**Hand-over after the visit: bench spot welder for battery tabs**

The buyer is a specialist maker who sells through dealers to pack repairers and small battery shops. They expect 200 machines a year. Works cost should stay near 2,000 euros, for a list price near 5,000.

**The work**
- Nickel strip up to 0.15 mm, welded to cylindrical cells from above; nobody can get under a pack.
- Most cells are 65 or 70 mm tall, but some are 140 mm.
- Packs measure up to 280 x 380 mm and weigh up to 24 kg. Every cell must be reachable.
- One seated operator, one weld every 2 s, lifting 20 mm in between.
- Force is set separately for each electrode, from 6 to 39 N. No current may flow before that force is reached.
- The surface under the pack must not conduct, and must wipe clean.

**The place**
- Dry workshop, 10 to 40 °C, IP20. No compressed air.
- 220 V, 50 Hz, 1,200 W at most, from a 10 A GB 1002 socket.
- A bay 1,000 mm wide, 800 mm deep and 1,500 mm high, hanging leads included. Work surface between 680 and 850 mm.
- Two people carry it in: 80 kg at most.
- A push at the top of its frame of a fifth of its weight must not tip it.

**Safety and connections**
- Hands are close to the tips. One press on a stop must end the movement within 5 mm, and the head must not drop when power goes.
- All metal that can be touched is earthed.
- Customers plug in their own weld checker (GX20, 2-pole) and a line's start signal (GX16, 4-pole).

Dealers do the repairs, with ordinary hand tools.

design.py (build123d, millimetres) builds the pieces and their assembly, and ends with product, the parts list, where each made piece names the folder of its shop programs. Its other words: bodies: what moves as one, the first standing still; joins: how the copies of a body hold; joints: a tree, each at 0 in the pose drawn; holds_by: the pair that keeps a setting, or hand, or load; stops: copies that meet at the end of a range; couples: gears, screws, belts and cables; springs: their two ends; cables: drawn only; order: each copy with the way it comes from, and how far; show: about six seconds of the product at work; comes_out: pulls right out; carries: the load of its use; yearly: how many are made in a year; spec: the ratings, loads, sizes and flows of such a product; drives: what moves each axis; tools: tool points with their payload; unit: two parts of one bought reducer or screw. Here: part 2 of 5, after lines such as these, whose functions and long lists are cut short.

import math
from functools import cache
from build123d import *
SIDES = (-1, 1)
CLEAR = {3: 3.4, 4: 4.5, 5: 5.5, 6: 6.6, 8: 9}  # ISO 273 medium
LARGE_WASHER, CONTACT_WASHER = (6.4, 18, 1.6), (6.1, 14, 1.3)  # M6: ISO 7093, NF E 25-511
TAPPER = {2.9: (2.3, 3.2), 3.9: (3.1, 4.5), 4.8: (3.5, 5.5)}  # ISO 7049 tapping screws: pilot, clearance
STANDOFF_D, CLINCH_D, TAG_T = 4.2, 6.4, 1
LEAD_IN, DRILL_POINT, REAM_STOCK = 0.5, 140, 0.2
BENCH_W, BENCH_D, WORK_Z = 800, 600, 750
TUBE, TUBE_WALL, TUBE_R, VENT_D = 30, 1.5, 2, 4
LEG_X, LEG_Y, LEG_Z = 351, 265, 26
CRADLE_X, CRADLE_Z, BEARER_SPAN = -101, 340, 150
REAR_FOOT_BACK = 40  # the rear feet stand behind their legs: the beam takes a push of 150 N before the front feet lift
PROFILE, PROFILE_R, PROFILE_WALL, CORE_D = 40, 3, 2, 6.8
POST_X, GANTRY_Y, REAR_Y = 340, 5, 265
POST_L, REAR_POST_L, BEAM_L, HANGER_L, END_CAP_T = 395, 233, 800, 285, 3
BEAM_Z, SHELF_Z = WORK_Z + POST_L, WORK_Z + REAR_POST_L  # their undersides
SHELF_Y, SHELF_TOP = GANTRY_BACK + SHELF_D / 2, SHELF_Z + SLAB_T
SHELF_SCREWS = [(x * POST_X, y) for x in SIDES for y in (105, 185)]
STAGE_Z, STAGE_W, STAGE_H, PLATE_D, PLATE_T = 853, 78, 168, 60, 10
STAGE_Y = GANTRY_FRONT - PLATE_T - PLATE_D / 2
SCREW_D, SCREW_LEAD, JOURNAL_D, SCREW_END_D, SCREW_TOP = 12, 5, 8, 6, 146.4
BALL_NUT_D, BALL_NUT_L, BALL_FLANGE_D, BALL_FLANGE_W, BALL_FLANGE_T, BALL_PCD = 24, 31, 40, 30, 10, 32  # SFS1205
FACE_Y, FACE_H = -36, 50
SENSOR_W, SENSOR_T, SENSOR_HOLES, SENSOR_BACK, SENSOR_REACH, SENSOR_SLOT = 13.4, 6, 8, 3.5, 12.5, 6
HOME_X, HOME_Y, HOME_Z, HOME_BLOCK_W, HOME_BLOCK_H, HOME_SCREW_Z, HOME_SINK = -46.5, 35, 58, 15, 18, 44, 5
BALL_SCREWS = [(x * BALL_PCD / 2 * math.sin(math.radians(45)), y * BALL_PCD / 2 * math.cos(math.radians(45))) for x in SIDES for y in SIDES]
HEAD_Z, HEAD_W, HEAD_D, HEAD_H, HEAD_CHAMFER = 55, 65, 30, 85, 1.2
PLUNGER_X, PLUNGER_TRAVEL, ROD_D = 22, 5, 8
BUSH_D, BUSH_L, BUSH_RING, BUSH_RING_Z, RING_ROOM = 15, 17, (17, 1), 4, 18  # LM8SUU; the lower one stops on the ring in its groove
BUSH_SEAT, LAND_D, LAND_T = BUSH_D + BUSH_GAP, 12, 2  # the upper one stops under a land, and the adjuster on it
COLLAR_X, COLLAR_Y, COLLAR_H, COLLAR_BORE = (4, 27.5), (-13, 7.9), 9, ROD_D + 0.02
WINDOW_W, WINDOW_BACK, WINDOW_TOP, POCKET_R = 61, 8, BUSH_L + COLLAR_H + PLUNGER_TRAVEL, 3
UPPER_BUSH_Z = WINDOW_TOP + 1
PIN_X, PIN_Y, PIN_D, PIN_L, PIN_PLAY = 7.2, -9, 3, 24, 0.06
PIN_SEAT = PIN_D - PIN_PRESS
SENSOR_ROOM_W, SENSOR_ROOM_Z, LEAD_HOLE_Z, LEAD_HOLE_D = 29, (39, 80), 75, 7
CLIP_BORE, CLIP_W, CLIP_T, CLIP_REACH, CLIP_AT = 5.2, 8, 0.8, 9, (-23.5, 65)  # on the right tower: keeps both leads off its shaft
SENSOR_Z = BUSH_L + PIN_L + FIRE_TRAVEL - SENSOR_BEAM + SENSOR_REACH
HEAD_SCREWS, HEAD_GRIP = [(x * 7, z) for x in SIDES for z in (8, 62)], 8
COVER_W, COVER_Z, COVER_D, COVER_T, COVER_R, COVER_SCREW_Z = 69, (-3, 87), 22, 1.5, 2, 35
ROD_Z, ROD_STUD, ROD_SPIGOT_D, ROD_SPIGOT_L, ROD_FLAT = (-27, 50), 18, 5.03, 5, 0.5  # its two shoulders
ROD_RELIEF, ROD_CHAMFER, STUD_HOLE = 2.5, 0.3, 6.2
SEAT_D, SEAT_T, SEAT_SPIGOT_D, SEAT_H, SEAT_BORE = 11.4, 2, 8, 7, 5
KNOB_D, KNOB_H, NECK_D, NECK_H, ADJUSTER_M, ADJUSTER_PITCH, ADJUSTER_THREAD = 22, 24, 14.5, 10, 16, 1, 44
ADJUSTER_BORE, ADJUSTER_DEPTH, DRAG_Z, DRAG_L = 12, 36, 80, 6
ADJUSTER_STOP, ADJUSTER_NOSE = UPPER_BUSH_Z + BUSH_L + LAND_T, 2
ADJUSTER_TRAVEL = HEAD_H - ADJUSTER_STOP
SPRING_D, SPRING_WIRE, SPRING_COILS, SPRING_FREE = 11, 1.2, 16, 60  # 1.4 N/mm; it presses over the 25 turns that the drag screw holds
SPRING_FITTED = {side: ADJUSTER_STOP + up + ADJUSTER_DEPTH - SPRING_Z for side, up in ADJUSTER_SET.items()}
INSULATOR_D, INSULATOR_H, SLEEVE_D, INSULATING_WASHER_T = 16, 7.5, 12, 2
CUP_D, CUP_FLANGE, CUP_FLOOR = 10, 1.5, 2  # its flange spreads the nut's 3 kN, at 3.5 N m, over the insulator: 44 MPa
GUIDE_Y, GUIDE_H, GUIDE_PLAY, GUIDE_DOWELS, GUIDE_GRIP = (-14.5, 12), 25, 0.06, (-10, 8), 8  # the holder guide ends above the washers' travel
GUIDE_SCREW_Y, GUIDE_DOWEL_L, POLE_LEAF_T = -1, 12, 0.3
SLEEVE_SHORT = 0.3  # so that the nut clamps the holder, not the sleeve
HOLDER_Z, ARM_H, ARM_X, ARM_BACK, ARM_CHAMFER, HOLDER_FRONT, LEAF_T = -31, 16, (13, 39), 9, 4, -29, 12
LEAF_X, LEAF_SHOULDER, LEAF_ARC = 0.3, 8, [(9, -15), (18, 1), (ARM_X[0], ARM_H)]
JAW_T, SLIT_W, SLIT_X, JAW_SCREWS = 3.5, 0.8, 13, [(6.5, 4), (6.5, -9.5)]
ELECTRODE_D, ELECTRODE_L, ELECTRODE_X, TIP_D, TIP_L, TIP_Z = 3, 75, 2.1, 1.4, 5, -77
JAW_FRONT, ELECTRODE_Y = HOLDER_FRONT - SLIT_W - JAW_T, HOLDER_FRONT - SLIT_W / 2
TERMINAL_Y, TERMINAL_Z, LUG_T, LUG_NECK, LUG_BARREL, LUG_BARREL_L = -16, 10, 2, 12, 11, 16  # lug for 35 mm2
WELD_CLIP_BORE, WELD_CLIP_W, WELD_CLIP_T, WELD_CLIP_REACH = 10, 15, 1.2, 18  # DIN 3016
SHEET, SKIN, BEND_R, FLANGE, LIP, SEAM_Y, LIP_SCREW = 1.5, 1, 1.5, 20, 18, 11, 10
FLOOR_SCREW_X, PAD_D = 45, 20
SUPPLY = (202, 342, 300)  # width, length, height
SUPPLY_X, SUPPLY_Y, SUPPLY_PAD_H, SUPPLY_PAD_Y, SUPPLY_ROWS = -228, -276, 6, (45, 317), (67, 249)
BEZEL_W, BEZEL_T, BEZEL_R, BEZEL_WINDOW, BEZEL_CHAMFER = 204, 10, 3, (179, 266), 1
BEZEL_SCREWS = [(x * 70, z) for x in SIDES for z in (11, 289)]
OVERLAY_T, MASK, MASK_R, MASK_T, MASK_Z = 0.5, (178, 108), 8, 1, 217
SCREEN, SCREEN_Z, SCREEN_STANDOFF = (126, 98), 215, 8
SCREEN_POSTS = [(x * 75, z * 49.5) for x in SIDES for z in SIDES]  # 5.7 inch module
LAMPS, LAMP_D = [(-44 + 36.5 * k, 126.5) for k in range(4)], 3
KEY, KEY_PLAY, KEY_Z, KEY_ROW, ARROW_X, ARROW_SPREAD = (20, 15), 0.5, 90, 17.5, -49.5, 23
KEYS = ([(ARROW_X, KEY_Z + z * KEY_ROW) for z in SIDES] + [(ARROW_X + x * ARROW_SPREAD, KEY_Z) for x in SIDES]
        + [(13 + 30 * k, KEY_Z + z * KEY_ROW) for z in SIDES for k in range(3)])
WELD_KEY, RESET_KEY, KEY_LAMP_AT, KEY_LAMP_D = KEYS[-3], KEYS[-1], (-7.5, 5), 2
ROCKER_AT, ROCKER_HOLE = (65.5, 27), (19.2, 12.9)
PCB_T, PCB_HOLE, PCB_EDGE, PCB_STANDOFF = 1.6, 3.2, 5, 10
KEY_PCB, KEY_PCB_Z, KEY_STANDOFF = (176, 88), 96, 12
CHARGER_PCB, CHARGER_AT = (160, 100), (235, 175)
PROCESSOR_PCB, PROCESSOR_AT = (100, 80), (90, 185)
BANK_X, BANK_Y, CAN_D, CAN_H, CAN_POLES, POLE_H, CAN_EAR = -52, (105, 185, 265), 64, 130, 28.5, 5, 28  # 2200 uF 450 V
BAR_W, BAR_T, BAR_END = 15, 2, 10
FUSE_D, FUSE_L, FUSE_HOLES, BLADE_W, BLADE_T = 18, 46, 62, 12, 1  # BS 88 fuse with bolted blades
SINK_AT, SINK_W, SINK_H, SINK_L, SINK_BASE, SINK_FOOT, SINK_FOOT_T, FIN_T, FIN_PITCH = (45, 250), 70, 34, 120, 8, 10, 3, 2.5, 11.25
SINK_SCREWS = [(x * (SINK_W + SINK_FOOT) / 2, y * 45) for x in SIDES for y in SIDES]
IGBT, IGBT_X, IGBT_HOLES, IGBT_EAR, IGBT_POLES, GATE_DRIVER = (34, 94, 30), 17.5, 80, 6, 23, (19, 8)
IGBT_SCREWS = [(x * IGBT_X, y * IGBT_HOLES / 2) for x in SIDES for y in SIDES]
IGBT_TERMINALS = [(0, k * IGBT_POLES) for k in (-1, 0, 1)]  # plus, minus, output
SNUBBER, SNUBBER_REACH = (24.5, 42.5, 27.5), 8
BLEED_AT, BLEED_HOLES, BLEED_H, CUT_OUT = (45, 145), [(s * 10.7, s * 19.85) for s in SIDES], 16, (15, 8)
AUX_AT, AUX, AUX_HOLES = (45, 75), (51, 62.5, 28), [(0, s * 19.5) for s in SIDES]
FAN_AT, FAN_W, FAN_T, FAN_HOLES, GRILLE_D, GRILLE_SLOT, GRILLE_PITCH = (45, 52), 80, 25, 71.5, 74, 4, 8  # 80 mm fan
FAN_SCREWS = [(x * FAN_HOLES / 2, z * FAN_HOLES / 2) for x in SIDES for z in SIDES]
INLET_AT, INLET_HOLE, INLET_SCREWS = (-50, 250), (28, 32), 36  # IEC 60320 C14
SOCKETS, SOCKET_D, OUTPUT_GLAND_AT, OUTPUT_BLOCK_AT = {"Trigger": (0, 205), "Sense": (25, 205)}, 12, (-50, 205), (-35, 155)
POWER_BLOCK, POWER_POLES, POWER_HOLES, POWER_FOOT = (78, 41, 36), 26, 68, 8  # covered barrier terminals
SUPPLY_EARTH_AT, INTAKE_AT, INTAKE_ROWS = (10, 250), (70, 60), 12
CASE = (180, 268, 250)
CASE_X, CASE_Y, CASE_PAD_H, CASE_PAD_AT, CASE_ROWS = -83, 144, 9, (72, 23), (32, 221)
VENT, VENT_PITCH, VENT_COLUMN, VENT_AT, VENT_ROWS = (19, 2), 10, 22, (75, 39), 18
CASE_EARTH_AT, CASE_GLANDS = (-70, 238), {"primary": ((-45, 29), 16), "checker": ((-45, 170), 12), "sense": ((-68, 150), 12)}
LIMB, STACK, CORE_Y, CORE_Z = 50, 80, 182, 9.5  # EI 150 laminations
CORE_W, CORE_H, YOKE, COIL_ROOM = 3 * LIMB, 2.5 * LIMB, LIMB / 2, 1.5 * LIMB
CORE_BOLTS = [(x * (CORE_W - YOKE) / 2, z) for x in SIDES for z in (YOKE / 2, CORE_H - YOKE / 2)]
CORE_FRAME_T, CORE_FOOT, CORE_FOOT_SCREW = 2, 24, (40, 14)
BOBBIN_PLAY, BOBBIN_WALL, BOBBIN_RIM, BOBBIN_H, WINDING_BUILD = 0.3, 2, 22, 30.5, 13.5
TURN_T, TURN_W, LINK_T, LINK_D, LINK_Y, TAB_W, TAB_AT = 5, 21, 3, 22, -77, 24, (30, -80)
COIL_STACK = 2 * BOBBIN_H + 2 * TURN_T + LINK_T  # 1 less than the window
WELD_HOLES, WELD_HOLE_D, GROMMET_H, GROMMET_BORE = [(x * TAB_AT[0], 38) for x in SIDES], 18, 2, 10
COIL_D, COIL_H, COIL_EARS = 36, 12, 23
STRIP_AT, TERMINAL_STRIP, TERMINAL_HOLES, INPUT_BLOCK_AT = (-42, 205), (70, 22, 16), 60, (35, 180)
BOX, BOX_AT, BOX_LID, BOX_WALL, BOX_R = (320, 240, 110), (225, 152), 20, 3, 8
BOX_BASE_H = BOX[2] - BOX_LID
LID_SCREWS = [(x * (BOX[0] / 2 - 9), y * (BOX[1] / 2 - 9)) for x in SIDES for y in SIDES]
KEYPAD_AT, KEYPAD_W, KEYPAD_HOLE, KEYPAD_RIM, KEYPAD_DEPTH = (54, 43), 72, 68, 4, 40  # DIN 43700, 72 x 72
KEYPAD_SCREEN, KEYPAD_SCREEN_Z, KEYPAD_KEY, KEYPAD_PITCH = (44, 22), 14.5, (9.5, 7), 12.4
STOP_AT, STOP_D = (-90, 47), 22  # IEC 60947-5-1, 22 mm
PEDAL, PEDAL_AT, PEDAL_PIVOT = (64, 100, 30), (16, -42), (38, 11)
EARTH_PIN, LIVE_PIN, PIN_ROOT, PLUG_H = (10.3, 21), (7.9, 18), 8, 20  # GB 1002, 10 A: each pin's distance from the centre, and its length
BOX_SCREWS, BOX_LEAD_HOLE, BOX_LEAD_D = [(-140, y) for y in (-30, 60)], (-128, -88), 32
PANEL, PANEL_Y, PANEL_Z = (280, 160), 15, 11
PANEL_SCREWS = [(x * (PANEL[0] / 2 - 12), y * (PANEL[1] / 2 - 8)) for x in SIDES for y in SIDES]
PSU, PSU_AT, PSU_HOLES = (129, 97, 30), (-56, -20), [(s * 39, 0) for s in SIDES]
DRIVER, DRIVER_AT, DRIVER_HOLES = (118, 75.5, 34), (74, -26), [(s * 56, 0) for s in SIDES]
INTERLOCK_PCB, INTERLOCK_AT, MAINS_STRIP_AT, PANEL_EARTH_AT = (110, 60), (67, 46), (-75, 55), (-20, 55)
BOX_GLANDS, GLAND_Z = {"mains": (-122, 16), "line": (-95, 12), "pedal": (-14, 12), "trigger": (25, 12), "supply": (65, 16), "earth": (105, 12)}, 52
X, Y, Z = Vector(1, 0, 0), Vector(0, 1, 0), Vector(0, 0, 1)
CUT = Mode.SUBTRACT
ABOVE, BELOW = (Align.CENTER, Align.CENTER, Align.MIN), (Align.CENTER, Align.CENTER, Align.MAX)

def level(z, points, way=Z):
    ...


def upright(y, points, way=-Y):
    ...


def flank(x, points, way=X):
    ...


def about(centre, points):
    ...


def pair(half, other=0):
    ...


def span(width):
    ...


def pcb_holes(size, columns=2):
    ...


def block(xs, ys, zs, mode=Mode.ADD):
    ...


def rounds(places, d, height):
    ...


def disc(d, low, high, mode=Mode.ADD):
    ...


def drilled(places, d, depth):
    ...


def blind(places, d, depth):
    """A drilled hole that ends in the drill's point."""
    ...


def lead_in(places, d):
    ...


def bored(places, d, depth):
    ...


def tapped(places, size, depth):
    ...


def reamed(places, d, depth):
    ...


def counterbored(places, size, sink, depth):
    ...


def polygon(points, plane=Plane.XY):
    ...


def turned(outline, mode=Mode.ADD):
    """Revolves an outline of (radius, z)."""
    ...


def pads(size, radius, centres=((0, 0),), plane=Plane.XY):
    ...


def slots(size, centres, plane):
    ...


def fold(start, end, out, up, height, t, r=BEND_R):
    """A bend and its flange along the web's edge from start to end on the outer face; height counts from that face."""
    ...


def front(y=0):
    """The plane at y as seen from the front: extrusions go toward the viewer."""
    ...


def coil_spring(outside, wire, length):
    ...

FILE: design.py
@cache
def make_ball_nut():
    with BuildPart() as body:
        disc(BALL_FLANGE_D, 0, BALL_FLANGE_T)
        block(span(BALL_FLANGE_W), span(BALL_FLANGE_D), (0, BALL_FLANGE_T), Mode.INTERSECT)
        disc(BALL_NUT_D - 0.03, BALL_FLANGE_T - BALL_NUT_L, 0)
        Hole((SCREW_D + 0.1) / 2)
        drilled(level(BALL_FLANGE_T, BALL_SCREWS + [(0, y * BALL_PCD / 2) for y in SIDES]), CLEAR[4], BALL_FLANGE_T)
    return body.part


@cache
def make_photo_sensor():
    with BuildPart() as sensor:
        block(span(SENSOR_W), (-SENSOR_BACK, SENSOR_REACH), (0, SENSOR_T))
        block(span(SENSOR_SLOT), (SENSOR_REACH - SENSOR_SLOT, SENSOR_REACH), (0, SENSOR_T), CUT)
        drilled(level(SENSOR_T, pair(SENSOR_HOLES / 2)), 3.2, SENSOR_T)
    return sensor.part


# ---------------------------------------------------------------- head

@cache
def make_head_body():
    face, floor = -HEAD_D / 2, PIN_Y + SENSOR_T / 2
    with BuildPart() as body:
        block(span(HEAD_W), span(HEAD_D), (0, HEAD_H))
        chamfer(body.edges().filter_by(Axis.Z).group_by(Axis.Y)[0], HEAD_CHAMFER)
        drilled(level(0, pair(PLUNGER_X), -Z), LAND_D, HEAD_H)
        drilled(level(0, pair(PLUNGER_X), -Z), RING_ROOM, BUSH_RING_Z)
        bored(level(BUSH_RING_Z, pair(PLUNGER_X), -Z), BUSH_SEAT, UPPER_BUSH_Z + BUSH_L - BUSH_RING_Z)
        drilled(level(HEAD_H, pair(PLUNGER_X)), ADJUSTER_M - ADJUSTER_PITCH, ADJUSTER_TRAVEL)
        drilled(level(HEAD_H, pair(PLUNGER_X)), ADJUSTER_M, ADJUSTER_TRAVEL - ADJUSTER_NOSE)  # M16 x 1
        tapped(level(0, [(0, GUIDE_SCREW_Y)], -Z), 4, 10)
        reamed(level(0, [(0, y) for y in GUIDE_DOWELS], -Z), PIN_SEAT, GUIDE_DOWEL_L / 2)
        extrude(pads((WINDOW_W, WINDOW_TOP - BUSH_L), POCKET_R, [(0, (WINDOW_TOP + BUSH_L) / 2)], front(WINDOW_BACK)), HEAD_D, mode=CUT)
        extrude(pads((SENSOR_ROOM_W, SENSOR_ROOM_Z[1] - SENSOR_ROOM_Z[0]), POCKET_R, [(0, sum(SENSOR_ROOM_Z) / 2)], front(floor)), HEAD_D, mode=CUT)
        for side in SIDES:  # each guides a collar's pin, so that the plunger can't turn
            block([side * PIN_X + x for x in span(PIN_D + PIN_PLAY)], (face, floor), (WINDOW_TOP - 1, SENSOR_ROOM_Z[0] + 1), CUT)
        counterbored(upright(face, HEAD_SCREWS), 4, HEAD_D - HEAD_GRIP, HEAD_D)
        tapped(upright(floor, [at for side in SIDES for at in about((side * PIN_X, SENSOR_Z), pair(SENSOR_HOLES / 2))]), 3, 5)
        tapped(upright(face, [(0, COVER_SCREW_Z)]), 5, 10)
        drilled(upright(face, pair(PLUNGER_X, DRAG_Z)), 4, HEAD_D / 2)  # M4, for the screws that drag on the adjusters
        drilled(upright(face, [(0, LEAD_HOLE_Z)]), LEAD_HOLE_D, HEAD_D)
    return body.part


@cache
def make_head_cover():
    """Its origin lies on the body's front face."""
    edge = COVER_W / 2 - COVER_R - COVER_T
    with BuildPart() as cover:
        block((-edge, edge), (-COVER_T, 0), COVER_Z)
        for side in SIDES:
            fold(*((side * edge, -COVER_T, z) for z in COVER_Z), side * X, Y, COVER_D, COVER_T, COVER_R)
        drilled(upright(-COVER_T, [(0, COVER_SCREW_Z)]), CLEAR[5], COVER_T)
    return cover.part


def p_clip(bore, width, t, reach, screw):
    """Its two tabs lie on each other under the screw."""
    r = bore / 2 + t
    with BuildPart() as clip:
        block((-width / 2, reach), span(width), (0, 2 * t))
        loop = upright(-width / 2, [(reach, r)], Y)
        rounds(loop, 2 * r, width)
        drilled(lifted(loop, width), bore, width)
        drilled(level(2 * t, [(0, 0)]), CLEAR[screw], 2 * t)
    return clip.part


@cache
def make_lead_clip():
    return p_clip(CLIP_BORE, CLIP_W, CLIP_T, CLIP_REACH, 3)


@cache
def make_welding_lead_clip():
    return p_clip(WELD_CLIP_BORE, WELD_CLIP_W, WELD_CLIP_T, WELD_CLIP_REACH, 6)


@cache
def make_ringed_bush():
    with BuildPart() as bush:
        disc(BUSH_D, 0, BUSH_L)
        disc(BUSH_RING[0], BUSH_RING_Z - BUSH_RING[1], BUSH_RING_Z)
        Hole((ROD_D + 0.03) / 2)
    return bush.part


@cache
def make_plunger_rod():
    low, high = ROD_Z
    r, spigot = ROD_D / 2, ROD_SPIGOT_D / 2
    with BuildPart() as rod:
        turned([(0, low - ROD_STUD), (2.3, low - ROD_STUD), (3, low - ROD_STUD + 0.7), (3, low - ROD_RELIEF), (2.3, low - ROD_RELIEF), (2.3, low),
                (r - ROD_CHAMFER, low), (r, low + ROD_CHAMFER),  # M6 stud and its relief
                (r, high - ROD_CHAMFER), (r - ROD_CHAMFER, high), (spigot, high), (spigot, high + ROD_SPIGOT_L - LEAD_IN),
                (spigot - LEAD_IN, high + ROD_SPIGOT_L), (0, high + ROD_SPIGOT_L)])
        block(span(ROD_D), (-r, ROD_FLAT - r), (BUSH_L + 1, BUSH_L + COLLAR_H - 1), CUT)  # for the collar's set screw
    return rod.part


@cache
def make_collar():
    """The right one; turned over, it is the left one."""
    with BuildPart() as collar:
        block([x - PLUNGER_X for x in COLLAR_X], COLLAR_Y, span(COLLAR_H))
        for places, d in (([(0, 0)], COLLAR_BORE), ([(PIN_X - PLUNGER_X, PIN_Y)], PIN_SEAT)):
            bored(level(COLLAR_H / 2, places), d, COLLAR_H)
            lead_in(level(-COLLAR_H / 2, places, -Z), d)
        drilled(upright(COLLAR_Y[0], [(0, 0)]), 4, -COLLAR_Y[0])  # M4
    return collar.part


@cache
def make_spring_seat():
    r, spigot = SEAT_BORE / 2, SEAT_SPIGOT_D / 2
    with BuildPart() as seat:
        turned([(r, 0.3), (r + 0.3, 0), (SEAT_D / 2, 0), (SEAT_D / 2, SEAT_T), (spigot, SEAT_T), (spigot, SEAT_H - LEAD_IN),
                (spigot - LEAD_IN, SEAT_H), (r, SEAT_H)])
    return seat.part


@cache
def make_left_force_spring():
    return coil_spring(SPRING_D, SPRING_WIRE, SPRING_FITTED["Left"])


@cache
def make_right_force_spring():
    return coil_spring(SPRING_D, SPRING_WIRE, SPRING_FITTED["Right"])


@cache
def make_force_adjuster():
    """M16 x 1, with a knurled knob; the spring seats on the floor of its bore."""
    r, bore, knob = ADJUSTER_M / 2, ADJUSTER_BORE / 2, ADJUSTER_THREAD + NECK_H
    with BuildPart() as adjuster:
        turned([(0, ADJUSTER_DEPTH), (bore, ADJUSTER_DEPTH), (bore, 0.3), (bore + 0.3, 0), (NECK_D / 2, 0), (NECK_D / 2, ADJUSTER_NOSE),
                (r, ADJUSTER_NOSE + r - NECK_D / 2), (r, ADJUSTER_THREAD),
                (NECK_D / 2, ADJUSTER_THREAD), (NECK_D / 2, knob),
                (KNOB_D / 2 - LEAD_IN, knob), (KNOB_D / 2, knob + LEAD_IN), (KNOB_D / 2, knob + KNOB_H - 1), (KNOB_D / 2 - 1, knob + KNOB_H),
                (0, knob + KNOB_H)])
    return adjuster.part


@cache
def make_rod_cup():
    """The rod's shoulder stands on its floor, and its flange on the insulating bush."""
    bore, r, floor, seat = ROD_D / 2 + 0.025, CUP_D / 2 - 0.025, ROD_Z[0] - HOLDER_Z, ARM_H + INSULATOR_H
    low, top = floor - CUP_FLOOR, seat + CUP_FLANGE
    with BuildPart() as cup:
        turned([(STUD_HOLE / 2, low), (r - LEAD_IN, low), (r, low + LEAD_IN), (r, seat), (INSULATOR_D / 2, seat), (INSULATOR_D / 2, top),
                (bore + LEAD_IN, top), (bore, top - LEAD_IN), (bore, floor), (STUD_HOLE / 2, floor)])
    return cup.part


@cache
def make_insulating_bush():
    """Its collar is pressed between the cup's flange and the holder."""
    bore, sleeve, top = CUP_D / 2, SLEEVE_D / 2 - 0.025, ARM_H + INSULATOR_H
    with BuildPart() as bush:
        turned([(bore, SLEEVE_SHORT), (sleeve - LEAD_IN, SLEEVE_SHORT), (sleeve, SLEEVE_SHORT + LEAD_IN), (sleeve, ARM_H),
                (INSULATOR_D / 2, ARM_H), (INSULATOR_D / 2, top), (bore + LEAD_IN, top), (bore, top - LEAD_IN)])
    return bush.part


@cache
def make_holder_guide():
    """An insulating key between the two arms: each slides on it ahead of and behind its rod, so neither nose can swing in or out."""
    with BuildPart() as key:
        block(span(2 * (ARM_X[0] - GUIDE_PLAY)), GUIDE_Y, (-GUIDE_H, 0))
        counterbored(level(-GUIDE_H, [(0, GUIDE_SCREW_Y)], -Z), 4, GUIDE_H - GUIDE_GRIP, GUIDE_H)
        reamed(level(0, [(0, y) for y in GUIDE_DOWELS]), PIN_D, GUIDE_DOWEL_L / 2 + 1)
    return key.part


@cache
def make_pole_leaf():
    """Covers the left nose where it faces the right one; x runs along the head's y, y along its z."""
    with BuildPart() as sheet:
        size = (LEAF_T - 0.5, LEAF_SHOULDER - LEAF_ARC[0][1])
        extrude(pads(size, 0.5, [(HOLDER_FRONT + LEAF_T - size[0] / 2, LEAF_SHOULDER - size[1] / 2)]), POLE_LEAF_T)
    return sheet.part


@cache
def make_insulating_washer():
    with BuildPart() as washer:
        disc(LARGE_WASHER[1], 0, INSULATING_WASHER_T)
        Hole(STUD_HOLE / 2)
    return washer.part


def leaf(plane, arm=False):
    """The outline of a holder's nose."""
    with BuildSketch(plane) as sketch:
        with BuildLine():
            ThreePointArc(*LEAF_ARC)
            Polyline(LEAF_ARC[2], (LEAF_X, LEAF_SHOULDER), (LEAF_X, LEAF_ARC[0][1]), LEAF_ARC[0])
        make_face()
        if arm:
            Polygon(*arm_outline(), align=None)
            fillet([v for v in sketch.vertices() if abs(v.Y) < 0.01 and v.X < PLUNGER_X], POCKET_R + 0.5)
    return sketch.sketch


def arm_outline():
    return [(ARM_X[0], 0), (ARM_X[1] - ARM_CHAMFER, 0), (ARM_X[1], ARM_CHAMFER), (ARM_X[1], ARM_H), (ARM_X[0], ARM_H)]


def holder(mirrored):
    """A slit parts the jaw from the nose; two screws across it draw the jaw onto the electrode."""
    with BuildPart() as body:
        extrude(leaf(front(JAW_FRONT)), JAW_T + SLIT_W, dir=Y)
        extrude(leaf(front(HOLDER_FRONT), arm=True), LEAF_T, dir=Y)
        extrude(polygon(arm_outline(), front(HOLDER_FRONT)), ARM_BACK - HOLDER_FRONT, dir=Y)
        drilled(level(ARM_H, [(ELECTRODE_X, ELECTRODE_Y)]), ELECTRODE_D + 0.02, ELECTRODE_L)
        block((0, SLIT_X), (HOLDER_FRONT - SLIT_W, HOLDER_FRONT), (LEAF_ARC[0][1], ARM_H), CUT)
        drilled(upright(JAW_FRONT, JAW_SCREWS), CLEAR[4], JAW_T)
        drilled(upright(HOLDER_FRONT, JAW_SCREWS), 4, LEAF_T)  # M4
        bored(level(ARM_H, [(PLUNGER_X, 0)]), SLEEVE_D, ARM_H)
        tapped(flank(ARM_X[1], [(TERMINAL_Y, TERMINAL_Z)]), 5, 11)
        if mirrored:
            mirror(about=Plane.YZ, mode=Mode.REPLACE)
    return body.part


@cache
def make_left_holder():
    return holder(True)


@cache
def make_right_holder():
    return holder(False)


@cache
def make_electrode():
    r = ELECTRODE_D / 2
    with BuildPart() as rod:
        turned([(0, 0), (TIP_D / 2, 0), (r, TIP_L), (r, ELECTRODE_L - 0.3), (r - 0.3, ELECTRODE_L), (0, ELECTRODE_L)])
    return rod.part


def barrel(angle):
    """Where a lug's barrel starts; z is its axis."""
    return Pos(LUG_NECK, 0, 0.2) * Rot(0, -angle, 0) * Pos(0, 0, LUG_BARREL / 2) * Rot(0, 90, 0)


@cache
def lug(d, angle=0):
    """Crimp lug for 35 mm2; its barrel points along x, or rises by the angle."""
    width = 2 * d + 2
    with BuildPart() as part:
        block((-width / 2, LUG_NECK + 1), span(width), (0, LUG_T))
        rounds([barrel(angle)], LUG_BARREL, LUG_BARREL_L)
        drilled(level(LUG_T, [(0, 0)]), d + 0.4, LUG_T)
    return part.part


# ---------------------------------------------------------------- cabinets

def seam_screws(size, rows, top):
    """The screws of a cabinet by the face that they go through: (places, the piece under the head, the piece that takes the thread)."""
    w, l, h = size
    ends = (SEAM_Y, l - SEAM_Y)
    return [(flank(w / 2 - SKIN, [(y, z) for y in ends for z in rows]), "base", "end"),
            (level(0, [at for y in ends for at in pair(FLOOR_SCREW_X, y)], -Z), "base", "end"),
            (flank(-w / 2, [(y, z) for y in ends for z in rows], -X), "cover", "end"),
            (level(h, [(0, y) for y in ends if top]), "cover", "end"),
            (flank(-w / 2, [(l / 2, LIP_SCREW)], -X) + flank(w / 2, [(l / 2, h - LIP_SCREW)]), "cover", "base")]


def seam_holes(piece, seams, origin=Pos()):
    pilot, clearance = TAPPER[3.9]
    for places, outer, inner in seams:
        if places and piece in (outer, inner):
            drilled([origin.inverse() * place for place in places], clearance if piece == outer else pilot, 2 * SHEET)


SUPPLY_SEAMS, CASE_SEAMS = seam_screws(SUPPLY, SUPPLY_ROWS, True), seam_screws(CASE, CASE_ROWS, False)


def cabinet_base(size, seams):
    """The floor, one long wall, and a lip that lies behind the cover."""
    w, l, h = size
    edge = w / 2 - SKIN - SHEET - BEND_R
    block((-edge, edge), (0, l), (0, SHEET))
    fold((edge, 0, 0), (edge, l, 0), X, Z, h - SKIN - 2 * BEND_R, SHEET)
    fold((-edge, FLANGE + 2, 0), (-edge, l - FLANGE - 2, 0), -X, Z, LIP, SHEET)
    seam_holes("base", seams)


def cabinet_cover(size, seams):
    """The top, the other long wall, and a lip over the base's wall."""
    w, l, h = size
    edge = w / 2 - SKIN - BEND_R
    block((-edge, edge), (0, l), (h - SKIN, h))
    fold((-edge, 0, h), (-edge, l, h), -X, -Z, h - 1, SKIN)
    fold((edge, 0, h), (edge, l, h), X, -Z, LIP, SKIN)
    seam_holes("cover", seams)


def cabinet_end(size, seams, inward):
    """A tray whose outer face is y = 0 and whose four flanges point inward."""
    w, l, h = size
    bend = SHEET + BEND_R
    left, right, low, high = -w / 2 + SKIN + bend, w / 2 - SKIN - SHEET - bend, SHEET + bend, h - SKIN - bend
    block((left, right), (0, inward * SHEET), (low, high))
    gap = 0.5
    for x, out in ((left, -X), (right, X)):
        fold((x, 0, low + gap), (x, 0, high - gap), out, inward * Y, FLANGE, SHEET)
    for z, out in ((low, -Z), (high, Z)):
        fold((left + gap, 0, z), (right - gap, 0, z), out, inward * Y, FLANGE, SHEET)
    seam_holes("end", seams, Pos(0, 0 if inward > 0 else l, 0))


def vent_slots(at, rows):
    """Three columns of slots, the middle one half a pitch up."""
    return [(at[0] + column * VENT_COLUMN, at[1] + (row + (column == 0) / 2) * VENT_PITCH) for column in (-1, 0, 1)
            for row in range(rows - (column == 0))]


# ---------------------------------------------------------------- supply

KEY_POSTS = about((0, KEY_PCB_Z), pcb_holes(KEY_PCB, 3))
WALL_POSTS = about(CHARGER_AT, pcb_holes(CHARGER_PCB)) + about(PROCESSOR_AT, pcb_holes(PROCESSOR_PCB))
CAN_SCREWS = [(BANK_X + s * CAN_EAR, y + s * CAN_EAR) for y in BANK_Y for s in SIDES]


def panel_openings(y, thickness):
    extrude(pads(SCREEN, 1, [(0, SCREEN_Z)], front(y)), -thickness, mode=CUT)
    extrude(pads([side + 2 * KEY_PLAY for side in KEY], 2, KEYS, front(y)), -thickness, mode=CUT)


@cache
def make_supply_base():
    with BuildPart() as base:
        cabinet_base(SUPPLY, SUPPLY_SEAMS)
        drilled(level(SHEET, CAN_SCREWS + about(SINK_AT, SINK_SCREWS) + about(BLEED_AT, BLEED_HOLES)), CLEAR[3], SHEET)
        drilled(level(SHEET, about(AUX_AT, AUX_HOLES)), CLEAR[3], SHEET)
        drilled(flank(SUPPLY[0] / 2 - SKIN, WALL_POSTS), STANDOFF_D, SHEET)
    return base.part


@cache
def make_supply_cover():
    with BuildPart() as cover:
        cabinet_cover(SUPPLY, SUPPLY_SEAMS)
        extrude(slots((VENT[0], 2 * VENT[1]), vent_slots(INTAKE_AT, INTAKE_ROWS), Plane.YZ.offset(-SUPPLY[0] / 2)),
                SKIN, mode=CUT)  # air intake
    return cover.part


@cache
def make_supply_front():
    with BuildPart() as panel:
        cabinet_end(SUPPLY, SUPPLY_SEAMS, 1)
        panel_openings(0, SHEET)
        extrude(pads(ROCKER_HOLE, 0, [ROCKER_AT], front()), -SHEET, mode=CUT)
        drilled(upright(0, LAMPS), LAMP_D + 0.3, SHEET)
        drilled(upright(0, KEY_POSTS + about((0, SCREEN_Z), SCREEN_POSTS)), STANDOFF_D, SHEET)
        drilled(upright(0, BEZEL_SCREWS), TAPPER[2.9][1], SHEET)
    return panel.part


@cache
def make_supply_back():
    with BuildPart() as panel:
        cabinet_end(SUPPLY, SUPPLY_SEAMS, -1)
        for row in range(-4, 5):
            length = round(2 * math.sqrt((GRILLE_D / 2) ** 2 - (row * GRILLE_PITCH) ** 2))
            extrude(slots((length, GRILLE_SLOT), about(FAN_AT, [(0, row * GRILLE_PITCH)]), front()), SHEET, mode=CUT)
        drilled(upright(0, about(FAN_AT, FAN_SCREWS), Y), TAPPER[4.8][1], SHEET)
        extrude(pads(INLET_HOLE, 2, [INLET_AT], front()), SHEET, mode=CUT)
        drilled(upright(0, about(INLET_AT, pair(INLET_SCREWS / 2)), Y), TAPPER[2.9][0], SHEET)
        drilled(upright(0, SOCKETS.values(), Y), SOCKET_D + 0.3, SHEET)
        drilled(upright(0, [OUTPUT_GLAND_AT], Y), 16 + 0.3, SHEET)
        drilled(upright(0, [SUPPLY_EARTH_AT, *about(OUTPUT_BLOCK_AT, pair(POWER_HOLES / 2))], Y), CLEAR[4], SHEET)
    return panel.part


@cache
def make_bezel():
    with BuildPart() as bezel:
        extrude(pads((BEZEL_W, SUPPLY[2]), BEZEL_R, [(0, SUPPLY[2] / 2)], front()), BEZEL_T)
        extrude(pads(BEZEL_WINDOW, BEZEL_R, [(0, SUPPLY[2] / 2)], front()), BEZEL_T, mode=CUT)
        chamfer(bezel.faces().sort_by(Axis.Y)[0].edges(), BEZEL_CHAMFER)
        blind(upright(0, BEZEL_SCREWS, Y), TAPPER[2.9][0], BEZEL_T - 1.5)
    return bezel.part


@cache
def make_overlay():
    with BuildPart() as film:
        extrude(pads([side - 0.6 for side in BEZEL_WINDOW], BEZEL_R, [(0, SUPPLY[2] / 2)], front()), OVERLAY_T)
        panel_openings(-OVERLAY_T, OVERLAY_T)
        extrude(pads([side + 2.6 for side in ROCKER_HOLE], 0.5, [ROCKER_AT], front()), OVERLAY_T, mode=CUT)
        drilled(upright(-OVERLAY_T, LAMPS), LAMP_D + 0.2, OVERLAY_T)
    return film.part


@cache
def make_screen_mask():
    with BuildPart() as mask:
        extrude(pads(MASK, MASK_R, plane=front()), MASK_T)
        extrude(pads(SCREEN, 1, [(0, SCREEN_Z - MASK_Z)], front()), MASK_T, mode=CUT)
    return mask.part


def bare_board(size, columns=2):
    with BuildPart() as board:
        extrude(pads(size, 2), PCB_T)
        drilled(level(PCB_T, pcb_holes(size, columns)), PCB_HOLE, PCB_T)
    return board.part


@cache
def make_key_board():
    return bare_board(KEY_PCB, 3)


@cache
def make_charger_board():
    return bare_board(CHARGER_PCB)


@cache
def make_processor_board():
    return bare_board(PROCESSOR_PCB)


@cache
def make_bus_bar():
    with BuildPart() as bar:
        extrude(pads((BAR_W, BANK_Y[-1] - BANK_Y[0] + 2 * BAR_END), 3), BAR_T)
        drilled(level(BAR_T, [(0, y - BANK_Y[1]) for y in BANK_Y]), CLEAR[5], BAR_T)
    return bar.part

@cache
def make_heat_sink():
    """An extruded tunnel that the fan draws through; both IGBT modules lie on its back."""
    with BuildPart() as sink:
        with BuildSketch(Plane.XZ):
            with Locations((0, SINK_H - SINK_BASE / 2)):
                Rectangle(SINK_W, SINK_BASE)
            with Locations((0, SINK_H / 2)):
                with GridLocations(FIN_PITCH, 0, round((SINK_W - FIN_T) / FIN_PITCH) + 1, 1):
                    Rectangle(FIN_T, SINK_H)
            with Locations(*pair((SINK_W + SINK_FOOT) / 2, SINK_FOOT_T / 2)):
                Rectangle(SINK_FOOT, SINK_FOOT_T)
        extrude(amount=SINK_L / 2, both=True)
        drilled(level(SINK_FOOT_T, SINK_SCREWS), CLEAR[3], SINK_FOOT_T)
        drilled(level(SINK_H, IGBT_SCREWS), 5, SINK_BASE)  # M5
    return sink.part


@cache
def make_screen():
    with BuildPart() as module:
        extrude(pads((160, 109), 2), -PCB_T)
        block(span(SCREEN[0] + 10), span(SCREEN[1] + 4), (0, SCREEN_STANDOFF - SHEET - 0.2))
        block(span(90), span(60), (-8, 0))
        drilled(level(0, SCREEN_POSTS), PCB_HOLE, PCB_T)
    return module.part


@cache
def make_key(lit=False):
    """A 12 mm tact switch with its cap; a lit one has a window in a corner."""
    with BuildPart() as key:
        block(span(12), span(12), (0, 4))
        disc(6, 4, 7)
        extrude(pads(KEY, 1.5, plane=Plane.XY.offset(7)), KEY_STANDOFF - 4)
        chamfer(key.faces().sort_by(Axis.Z)[-1].edges(), 1)
        if lit:
            drilled(level(KEY_STANDOFF + 3, [KEY_LAMP_AT]), KEY_LAMP_D, KEY_STANDOFF - 4)
    return key.part


@cache
def make_light_pipe():
    with BuildPart() as pipe:
        turned([(0, 2 - KEY_STANDOFF - OVERLAY_T), (LAMP_D / 2, 2 - KEY_STANDOFF - OVERLAY_T), (LAMP_D / 2, 0), (2.1, 0), (1.5, 1), (0, 1.3)])
    return pipe.part


@cache
def make_rocker():
    with BuildPart() as switch:
        block(span(21), span(15), (0, 2))
        block(span(19), span(12.7), (-11, 0))
        block(span(7.8), span(4.8), (-17.1, -11))
        extrude(polygon([(-8.3, 2), (8.3, 2), (8.3, 5), (-8.3, 3)], Plane.XZ), 5, both=True)
    return switch.part


@cache
def make_capacitor():
    with BuildPart() as can:
        disc(CAN_D, 0, CAN_H)
        chamfer(can.edges().filter_by(GeomType.CIRCLE), 2)
        rounds(level(CAN_H, pair(CAN_POLES / 2)), 13, POLE_H)
        drilled(level(CAN_H + POLE_H, pair(CAN_POLES / 2)), 5, 10)
    return can.part


@cache
def make_capacitor_clamp():
    with BuildPart() as clamp:
        disc(CAN_D + 2, 0, 18)
        with Locations(Rot(0, 0, 45)):
            Box(2 * CAN_EAR * math.sqrt(2) + 10, 10, 1, align=ABOVE)
        Hole(CAN_D / 2)
        drilled(level(1, [(s * CAN_EAR, s * CAN_EAR) for s in SIDES]), CLEAR[3], 1)
    return clamp.part


@cache
def make_igbt():
    """One leg of the bridge; its gate driver sits on the pins at the -y end."""
    w, l, h = IGBT
    with BuildPart() as module:
        extrude(pads((w, l), 4), IGBT_EAR)
        block(span(w), span(IGBT_HOLES - 14), (0, h - 7))
        extrude(pads((14, 14), 1, IGBT_TERMINALS), h)
        drilled(level(h, IGBT_TERMINALS), 5, 11)
        extrude(pads((6, 12), 0, pair(w / 2 - 4, 7 - l / 2)), h)
        extrude(pads((6, GATE_DRIVER[0]), 0, pair(w / 2 - 4, -l / 2), Plane.XY.offset(h)), -2)
        block(span(w), (-l / 2 - GATE_DRIVER[0], -l / 2), (h - GATE_DRIVER[1], h))
        drilled(level(IGBT_EAR, [(0, s * IGBT_HOLES / 2) for s in SIDES]), CLEAR[5], IGBT_EAR)
    return module.part


@cache
def make_snubber():
    """A film capacitor whose two blades lie on a module's plus and minus; its origin is between them."""
    w, l, h = SNUBBER
    with BuildPart() as capacitor:
        extrude(pads((w, l), 1.5, [(SNUBBER_REACH + w / 2, 0)]), h)
        poles = [(0, s * IGBT_POLES / 2) for s in SIDES]
        extrude(pads((2 * SNUBBER_REACH, BLADE_W), 0, about((1, 0), poles)), BLADE_T)
        drilled(level(BLADE_T, poles), CLEAR[5], BLADE_T)
    return capacitor.part


@cache
def make_bank_fuse():
    """Its origin lies under the hole of its first blade."""
    with BuildPart() as fuse:
        extrude(pads((FUSE_HOLES + BLADE_W, BLADE_W), 2, [(FUSE_HOLES / 2, 0)]), BLADE_T)
        rounds(flank((FUSE_HOLES - FUSE_L) / 2, [(0, FUSE_D / 2 + BLADE_T / 2)]), FUSE_D, FUSE_L)
        drilled(level(BLADE_T, [(0, 0), (FUSE_HOLES, 0)]), CLEAR[5], BLADE_T)
    return fuse.part


@cache
def make_power_block():
    """Two poles side by side along x; the wires go in under the cover from both long sides."""
    l, w, h = POWER_BLOCK
    with BuildPart() as terminals:
        block(span(l), span(w), (0, POWER_FOOT))
        block(span(2 * POWER_POLES + 4), span(w), (0, h))
        for way in (Y, -Y):
            drilled(upright(way.Y * w / 2, pair(POWER_POLES / 2, h / 2), way), 10, 8)
        drilled(level(POWER_FOOT, pair(POWER_HOLES / 2)), CLEAR[4], POWER_FOOT)
    return terminals.part


@cache
def make_bleed_resistor():
    with BuildPart() as resistor:
        block(span(29), span(50), (0, 2.5))
        block(span(15), span(50), (0, BLEED_H))
        rounds(level(BLEED_H, [(0, 0)]), *CUT_OUT)  # its thermal switch
        rounds(upright(35, [(0, 9)]), 3, 70)
        drilled(level(2.5, BLEED_HOLES), 3.2, 2.5)
    return resistor.part


def power_unit(size, holes):
    """An enclosed switching supply with its terminals on a step at the -x end and M3 holes underneath."""
    with BuildPart() as unit:
        extrude(pads(size[:2], 1), size[2])
        block((-size[0] / 2, 12 - size[0] / 2), span(size[1] - 6), (size[2] / 2, size[2]), CUT)
        drilled(level(0, holes, -Z), 3, 4)
    return unit.part


@cache
def make_aux_supply():
    return power_unit(AUX, AUX_HOLES)


@cache
def make_fan():
    with BuildPart() as fan:
        extrude(pads((FAN_W, FAN_W), 4), FAN_T)
        Hole(FAN_W / 2 - 2)
        disc(34, 0, FAN_T - 2)
        with PolarLocations(26, 7):
            with Locations(Pos(0, 0, FAN_T / 2) * Rot(40, 0, 0)):
                Box(20, 22, 1)
        block(span(FAN_W - 2), span(4), (0, 2))
        block(span(4), span(FAN_W - 2), (0, 2))
        drilled(level(FAN_T, FAN_SCREWS), 4.3, FAN_T)
    return fan.part


@cache
def make_inlet():
    with BuildPart() as inlet:
        extrude(pads((INLET_SCREWS + 8, INLET_HOLE[1] + 2), 4), 3)
        extrude(pads([side - 0.4 for side in INLET_HOLE], 2), -45)
        extrude(pads((24, 16), 2, [(0, 4)], Plane.XY.offset(3)), -17, mode=CUT)
        drilled(level(3, pair(INLET_SCREWS / 2)), TAPPER[2.9][1], 3)
    return inlet.part


@cache
def make_appliance_plug():
    with BuildPart() as plug:
        extrude(pads((24.06, 16.06), 2), -17)
        extrude(pads((28, 20), 4), 28)
        turned([(0, 28), (7, 28), (5, 45), (0, 45)])
    return plug.part


@cache
def round_socket(d):
    """GX series panel socket: one fine thread takes its nut, the other the plug's ring."""
    with BuildPart() as socket:
        turned([(0, -14), (d / 2 - 3, -14), (d / 2 - 3, -8), (d / 2, -8), (d / 2, 0), (d / 2 + 2, 0), (d / 2 + 2, 2), (d / 2, 2), (d / 2, 8), (0, 8)])
    return socket.part


@cache
def round_plug(d):
    """GX series cable plug; its ring stands on z = 0 and the cable leaves at z = 2 d + 8."""
    r = d / 2
    with BuildPart() as plug:
        turned([(0, 6), (r, 6), (r, 0), (r + 1.5, 0), (r + 2, 0.5), (r + 2, 0.6 * d), (r + 0.5, 0.6 * d + 1), (r + 0.5, 1.5 * d + 2),
                (r - 2, 1.5 * d + 5), (r - 2, 2 * d + 8), (0, 2 * d + 8)])
        with Locations((0, 0, 1.5)):
            with PolarLocations(r + 2, 16):  # flutes in the ring
                Box(0.8, 1.2, 0.6 * d - 3, align=ABOVE, mode=CUT)
        block(span(d + 2), span(0.4 * d), (1.5 * d + 6, 2 * d + 6))  # cable clamp, and the heads of its screws
        rounds(upright(0.2 * d, pair(r - 0.7, 1.75 * d + 6), Y), 3, 1.5)
    return plug.part


# ---------------------------------------------------------------- transformer

CORE_FEET = [(x * CORE_FOOT_SCREW[0], CORE_Y + y * (STACK / 2 + CORE_FOOT_SCREW[1])) for x in SIDES for y in SIDES]
COIL_SCREWS = about(WELD_HOLES[1], pair(COIL_EARS))


def round_limb(gap):
    """The outline at that distance from the middle limb."""
    return pads((LIMB + 2 * gap, STACK + 2 * gap), gap)


@cache
def make_case_base():
    with BuildPart() as base:
        cabinet_base(CASE, CASE_SEAMS)
        drilled(level(SHEET, CORE_FEET), CLEAR[5], SHEET)
        drilled(level(SHEET, WELD_HOLES), WELD_HOLE_D, SHEET)
        drilled(level(SHEET, COIL_SCREWS), CLEAR[3], SHEET)
        extrude(slots(VENT, vent_slots(VENT_AT, VENT_ROWS), Plane.YZ.offset(CASE[0] / 2 - SKIN)), -SHEET, mode=CUT)
    return base.part


@cache
def make_case_cover():
    with BuildPart() as cover:
        cabinet_cover(CASE, CASE_SEAMS)
        extrude(slots(VENT, vent_slots(VENT_AT, VENT_ROWS), Plane.YZ.offset(-CASE[0] / 2)), SKIN, mode=CUT)
    return cover.part


@cache
def make_case_right_end():
    with BuildPart() as panel:
        cabinet_end(CASE, CASE_SEAMS, 1)
        drilled(upright(0, [CASE_EARTH_AT]), CLEAR[4], SHEET)
    return panel.part


@cache
def make_case_left_end():
    with BuildPart() as panel:
        cabinet_end(CASE, CASE_SEAMS, -1)
        for at, d in CASE_GLANDS.values():
            drilled(upright(0, [at], Y), d + 0.3, SHEET)
        drilled(upright(0, about(STRIP_AT, pair(TERMINAL_HOLES / 2)), Y), CLEAR[3], SHEET)
        drilled(upright(0, about(INPUT_BLOCK_AT, [(0, s * POWER_HOLES / 2) for s in SIDES]), Y), CLEAR[4], SHEET)
    return panel.part


def core_stack(low, high):
    with BuildPart() as core:
        block(span(CORE_W), span(STACK), (low, high))
        for side in SIDES:
            block((side * LIMB / 2, side * LIMB), span(STACK), (YOKE, YOKE + COIL_ROOM), CUT)
        drilled(upright(-STACK / 2, CORE_BOLTS), 7, STACK)
    return core.part


@cache
def make_e_stack():
    return core_stack(0, CORE_H - YOKE)


@cache
def make_i_stack():
    return core_stack(CORE_H - YOKE, CORE_H)


@cache
def make_core_frame():
    """Clamps the stack and stands it on the floor; y = 0 lies on the stack and z = 0 on the floor."""
    bend, rise = 2 * CORE_FRAME_T, CORE_Z - SHEET
    with BuildPart() as frame:
        block(span(CORE_W), (0, CORE_FRAME_T), (bend, rise + CORE_H))
        fold((-CORE_W / 2, 0, bend), (CORE_W / 2, 0, bend), -Z, Y, CORE_FOOT, CORE_FRAME_T, CORE_FRAME_T)
        extrude(pads((2 * LIMB + 4, COIL_ROOM + 4), 2, [(0, rise + CORE_H / 2)], front()), -CORE_FRAME_T, mode=CUT)
        drilled(upright(0, about((0, rise), CORE_BOLTS)), CLEAR[6], CORE_FRAME_T)
        drilled(level(CORE_FRAME_T, pair(*CORE_FOOT_SCREW)), CLINCH_D, CORE_FRAME_T)
    return frame.part


@cache
def make_bobbin():
    """Its tube runs on past the inner flange and centres a secondary turn."""
    with BuildPart() as bobbin:
        extrude(round_limb(BOBBIN_PLAY + BOBBIN_WALL), COIL_STACK / 2 - 0.2)
        for z in (0, BOBBIN_H - BOBBIN_WALL):
            extrude(Pos(0, 0, z) * round_limb(BOBBIN_RIM + BOBBIN_WALL), BOBBIN_WALL)
        extrude(round_limb(BOBBIN_PLAY), COIL_ROOM, mode=CUT)
    return bobbin.part


@cache
def make_primary():
    with BuildPart() as coil:
        extrude(round_limb(BOBBIN_PLAY + BOBBIN_WALL + WINDING_BUILD), BOBBIN_H - 2 * BOBBIN_WALL)
        extrude(round_limb(BOBBIN_PLAY + BOBBIN_WALL), BOBBIN_H, mode=CUT)
    return coil.part


@cache
def make_secondary_turn():
    """One flat turn from its terminal tab round the limb to the link; the second is the same piece turned over."""
    inner = 2 * BOBBIN_PLAY + BOBBIN_WALL
    with BuildPart() as turn:
        extrude(round_limb(inner + TURN_W), TURN_T)
        for x, y in ((0, LINK_Y), TAB_AT):
            reach = -y + TAB_W / 2 - STACK / 2
            extrude(pads((TAB_W, reach), 4, [(x, -STACK / 2 - reach / 2)]), TURN_T)
        extrude(round_limb(inner), TURN_T, mode=CUT)
        block((TAB_W / 2, TAB_AT[0] - TAB_W / 2), (TAB_AT[1] - TAB_W, 0), (0, TURN_T), CUT)
        drilled(level(TURN_T, [(0, LINK_Y), TAB_AT]), CLEAR[8], TURN_T)
    return turn.part


@cache
def make_turn_link():
    with BuildPart() as link:
        disc(LINK_D, 0, LINK_T)
        Hole(CLEAR[8] / 2)
    return link.part


@cache
def make_separator():
    inner = 2 * BOBBIN_PLAY + BOBBIN_WALL
    with BuildPart() as sheet:
        extrude(round_limb(BOBBIN_RIM + BOBBIN_WALL), LINK_T)
        extrude(round_limb(inner), LINK_T, mode=CUT)
    return sheet.part


@cache
def make_current_coil():
    with BuildPart() as coil:
        disc(COIL_D, 0, COIL_H)
        extrude(pads((2 * COIL_EARS + 8, 9), 4), 2)
        Hole(WELD_HOLE_D / 2 - 1)
        disc(WELD_HOLE_D + 5, 0, GROMMET_H + 0.3, CUT)
        drilled(level(2, pair(COIL_EARS)), CLEAR[3], 2)
    return coil.part


@cache
def make_grommet():
    """It closes on its welding lead."""
    r, bore = WELD_HOLE_D / 2, GROMMET_BORE / 2
    with BuildPart() as grommet:
        turned([(bore, -GROMMET_H), (r + 2, -GROMMET_H), (r + 2, 0), (r, 0), (r, SHEET), (r + 2, SHEET), (r + 2, SHEET + GROMMET_H),
                (bore, SHEET + GROMMET_H)])
    return grommet.part


@cache
def make_terminal_strip():
    l, w, h = TERMINAL_STRIP
    with BuildPart() as strip:
        block(span(l), span(w), (0, 5))
        block(span(TERMINAL_HOLES - 8), span(w), (0, h))
        extrude(pads((7, w), 0, [(k * 10, 0) for k in range(-2, 3)], Plane.XY.offset(h)), -6, mode=CUT)
        drilled(level(5, pair(TERMINAL_HOLES / 2)), CLEAR[3], 5)
    return strip.part


# ---------------------------------------------------------------- control box

BOX_SHELF_SCREWS = about((-BOX_AT[0], -BOX_AT[1]), [at for at in SHELF_SCREWS if at[0] > 0])


def box_shell(low, high, floor):
    extrude(pads(BOX[:2], BOX_R, plane=Plane.XY.offset(low)), high - low)
    extrude(pads([side - 2 * BOX_WALL for side in BOX[:2]], BOX_R - BOX_WALL, plane=Plane.XY.offset(low + floor * BOX_WALL)),
            high - low - BOX_WALL, mode=CUT)
    rounds(level(low, LID_SCREWS), 14, high - low)


@cache
def make_box():
    """Stock ABS enclosure, ordered with its cut-outs."""
    with BuildPart() as box:
        box_shell(0, BOX_BASE_H, 1)
        drilled(level(BOX_BASE_H, LID_SCREWS), 4, 14)
        bosses = about((0, PANEL_Y), PANEL_SCREWS)
        rounds(level(0, bosses), 10, PANEL_Z)
        drilled(level(PANEL_Z, bosses), TAPPER[3.9][0], PANEL_Z - 2)
        extrude(pads((KEYPAD_HOLE, KEYPAD_HOLE), 0, [KEYPAD_AT], front(-BOX[1] / 2)), -BOX_WALL, mode=CUT)
        drilled(flank(BOX[0] / 2, [STOP_AT]), STOP_D + 0.3, BOX_WALL)
        for x, d in BOX_GLANDS.values():
            drilled(upright(BOX[1] / 2, [(x, GLAND_Z)], Y), d + 0.3, BOX_WALL)
        for places, d in ((BOX_SHELF_SCREWS, CLEAR[6]), (BOX_SCREWS, TAPPER[3.9][1]), ([BOX_LEAD_HOLE], 20 + 0.3)):
            drilled(level(BOX_WALL, places), d, BOX_WALL)
    return box.part


@cache
def make_box_lid():
    with BuildPart() as lid:
        box_shell(0, BOX_LID, 0)
        fillet(lid.faces().sort_by(Axis.Z)[-1].edges(), 2)
        chamfer(lid.faces().sort_by(Axis.Z)[0].outer_wire().edges(), 0.6)
        drilled(level(BOX_LID, LID_SCREWS), CLEAR[4], BOX_LID)
        drilled(level(BOX_LID, LID_SCREWS), 9, BOX_LID - 6)
    return lid.part


@cache
def make_mounting_plate():
    with BuildPart() as plate:
        extrude(pads(PANEL, 5), SHEET)
        drilled(level(SHEET, PANEL_SCREWS), TAPPER[3.9][1], SHEET)
        drilled(level(SHEET, about(PSU_AT, PSU_HOLES)), CLEAR[3], SHEET)
        drilled(level(SHEET, [PANEL_EARTH_AT]), CLEAR[4], SHEET)
        drilled(level(SHEET, about(DRIVER_AT, DRIVER_HOLES) + about(MAINS_STRIP_AT, pair(TERMINAL_HOLES / 2))), TAPPER[2.9][0], SHEET)
        drilled(level(SHEET, about(INTERLOCK_AT, pcb_holes(INTERLOCK_PCB))), STANDOFF_D, SHEET)
    return plate.part


@cache
def make_interlock_board():
    return bare_board(INTERLOCK_PCB)


@cache
def make_motor_supply():
    return power_unit(PSU, PSU_HOLES)


@cache
def make_stepper_driver():
    l, w, h = DRIVER
    with BuildPart() as driver:
        block(span(l), span(w), (0, 4))
        block(span(l - 14), (12 - w / 2, w / 2), (0, h))
        block(span(l - 24), (-w / 2, 0), (0, h - 14))  # plug-in terminals
        drilled(level(4, DRIVER_HOLES), TAPPER[2.9][1], 4)
    return driver.part


@cache
def make_keypad_case():
    body = KEYPAD_HOLE - 0.4
    with BuildPart() as case:
        extrude(pads((KEYPAD_W, KEYPAD_W), 1), KEYPAD_RIM)
        extrude(pads((KEYPAD_W - 6, KEYPAD_W - 6), 1, plane=Plane.XY.offset(KEYPAD_RIM)), -1, mode=CUT)
        block(span(body), span(body), (-KEYPAD_DEPTH, 0))
        for side in SIDES:  # sprung catches behind the wall
            extrude(polygon([(side * body / 2, -BOX_WALL), (side * (KEYPAD_HOLE / 2 + 0.6), -BOX_WALL), (side * body / 2, -BOX_WALL - 6)], Plane.XZ),
                    5, both=True)
    return case.part


@cache
def make_keypad_face():
    with BuildPart() as face:
        extrude(pads((KEYPAD_W - 6, KEYPAD_W - 6), 1), 0.5)
        extrude(pads(KEYPAD_SCREEN, 0.5, [(0, KEYPAD_SCREEN_Z)]), 0.5, mode=CUT)
    return face.part


@cache
def make_keypad_screen():
    with BuildPart() as screen:
        extrude(pads(KEYPAD_SCREEN, 0.5), 0.4)
    return screen.part


@cache
def make_keypad_key():
    with BuildPart() as key:
        extrude(pads(KEYPAD_KEY, 1.5), 0.8)
    return key.part


@cache
def make_stop_button():
    r = STOP_D / 2
    with BuildPart() as switch:
        turned([(0, -40), (r - 1, -40), (r - 1, -12), (r, -12), (r, 0), (14, 0), (14, 4), (12.5, 6), (12.5, 13), (0, 13)])
    return switch.part


@cache
def make_stop_knob():
    with BuildPart() as knob:
        turned([(0, 0), (10, 0), (10, 8), (9, 9), (0, 9)])
    return knob.part


@cache
def make_pedal_base():
    w, l, h = PEDAL
    with BuildPart() as base:
        extrude(pads((w - 4.4, l - 4.4), 3), h - 12)
        rounds(flank(-w / 2, [PEDAL_PIVOT]), 4, w)
        for side in SIDES:  # the heads of the hinge pin
            rounds(flank(side * w / 2, [PEDAL_PIVOT], side * X), 8, 2.5)
    return base.part


@cache
def make_pedal_treadle():
    """Hinged at the cable's end, and raised toward the toe."""
    w, l, h = PEDAL
    with BuildPart() as treadle:
        extrude(polygon([(-l / 2, 14), (l / 2, 3), (l / 2, h - 9), (-l / 2, h)], Plane.YZ), w / 2, both=True)
        fillet(treadle.edges().filter_by(Axis.Z), 4)
        extrude(pads((w - 4.4, l - 4.4), 3), h - 12, mode=CUT)
        drilled(flank(w / 2, [PEDAL_PIVOT]), 4, w)
    return treadle.part


EARTH_PINS = [Pos(0, EARTH_PIN[0], PLUG_H) * Rot(0, 0, 90)]
PLUG_PINS = [Rot(0, 0, s * 120) * Pos(0, LIVE_PIN[0], PLUG_H) for s in SIDES]


@cache
def make_mains_plug():
    """GB 1002 angled plug: the earth pin lies along the centre line, live and neutral at 30 degrees to it. The cord leaves along -x."""
    pin = plug_pin(LIVE_PIN[1])
    with BuildPart() as plug:
        turned([(0, 0), (15, 0), (19, 5), (19, PLUG_H), (0, PLUG_H)])
        extrude(pads((24, 18), 4, [(-20, 0)], Plane.XY.offset(4)), PLUG_H - 4)
        with Locations(*EARTH_PINS, *PLUG_PINS):
            add(pin, mode=CUT)
    return plug.part


@cache
def plug_pin(length):
    with BuildPart() as pin:
        extrude(pads((6.3, length + PIN_ROOT), 1, [(0, (length - PIN_ROOT) / 2)], Plane.XZ), 0.75, both=True)
        drilled(upright(-1, [(0, -PIN_ROOT / 2)]), 3, 2)  # the moulding runs through this hole
    return pin.part


# ---------------------------------------------------------------- where the copies stand

def lying(start, way):
    """A tube or profile that lies level, from start along way."""
    return Plane(start, x_dir=Z.cross(way), z_dir=way).location


def standing(z, points):
    return [Pos(x, y, z) for x, y in points]


def within(frame, places):
    return [frame * place for place in places]


def lifted(places, by):
    return [place * Pos(0, 0, by) for place in places]


def panel_face(at, y, way=-Y):
    """On an upright panel, with x level and y up."""
    return Plane((at[0], y, at[1]), x_dir=Z.cross(way), z_dir=way).location


TOP_BEAM = lying((-BEAM_L / 2, GANTRY_Y, BEAM_Z + PROFILE / 2), X)
STAGE = Pos(0, STAGE_Y, STAGE_Z)
HEAD = STAGE * Pos(0, FACE_Y - HEAD_D / 2, HEAD_Z)
HOLDERS = HEAD * Pos(0, 0, HOLDER_Z)
HOME = STAGE * Pos(HOME_X, HOME_Y, HOME_Z)
CABINET = Pos(SUPPLY_X, SUPPLY_Y, CRADLE_Z + TUBE / 2 + SUPPLY_PAD_H)
BACK = CABINET * Pos(0, SUPPLY[1], 0)
SHELL = Pos(CASE_X, CASE_Y, SHELF_TOP + CASE_PAD_H) * Rot(0, 0, 90)
CORE = SHELL * Pos(0, CORE_Y, CORE_Z)
CONTROL = Pos(*BOX_AT, SHELF_TOP)
PLATE = CONTROL * Pos(0, PANEL_Y, PANEL_Z)
KEYPAD = CONTROL * panel_face(KEYPAD_AT, -BOX[1] / 2)
STOP_BUTTON = CONTROL * flank(BOX[0] / 2, [STOP_AT])[0]
MAINS_PLUG = Pos(430, 155, 1098) * Rot(20, 14, 0)
WALL_FACE = SUPPLY[0] / 2 - SKIN
CHARGER, PROCESSOR = (CABINET * Plane((WALL_FACE - PCB_STANDOFF, *at), x_dir=-Y, z_dir=-X).location for at in (CHARGER_AT, PROCESSOR_AT))
KEY_BOARD = CABINET * panel_face((0, KEY_PCB_Z), KEY_STANDOFF + PCB_T)
INTERLOCK = PLATE * Pos(*INTERLOCK_AT, PCB_STANDOFF)
SHELF_RAIL_Z, TURN_Z = SHELF_Z - PROFILE / 2, YOKE + BOBBIN_H
CORNERS = [(x * LEG_X, y * LEG_Y) for x in SIDES for y in SIDES]
FEET = [(x, y + REAR_FOOT_BACK * (y > 0)) for x, y in CORNERS]

# Each bracket: its corner, the ways of its two legs, and the profile under each leg
INNER, OUTER, RAIL_UNDER = POST_X - PROFILE / 2, POST_X + PROFILE / 2, SHELF_Z - PROFILE
FOOT_BRACKETS = [((s * OUTER, y, WORK_Z), s * X, Z, None, f"{post}-{k}") for s, k in zip(SIDES, (1, 2))
                 for y, post in ((GANTRY_Y, "Front post"), (REAR_Y, "Rear post"))]
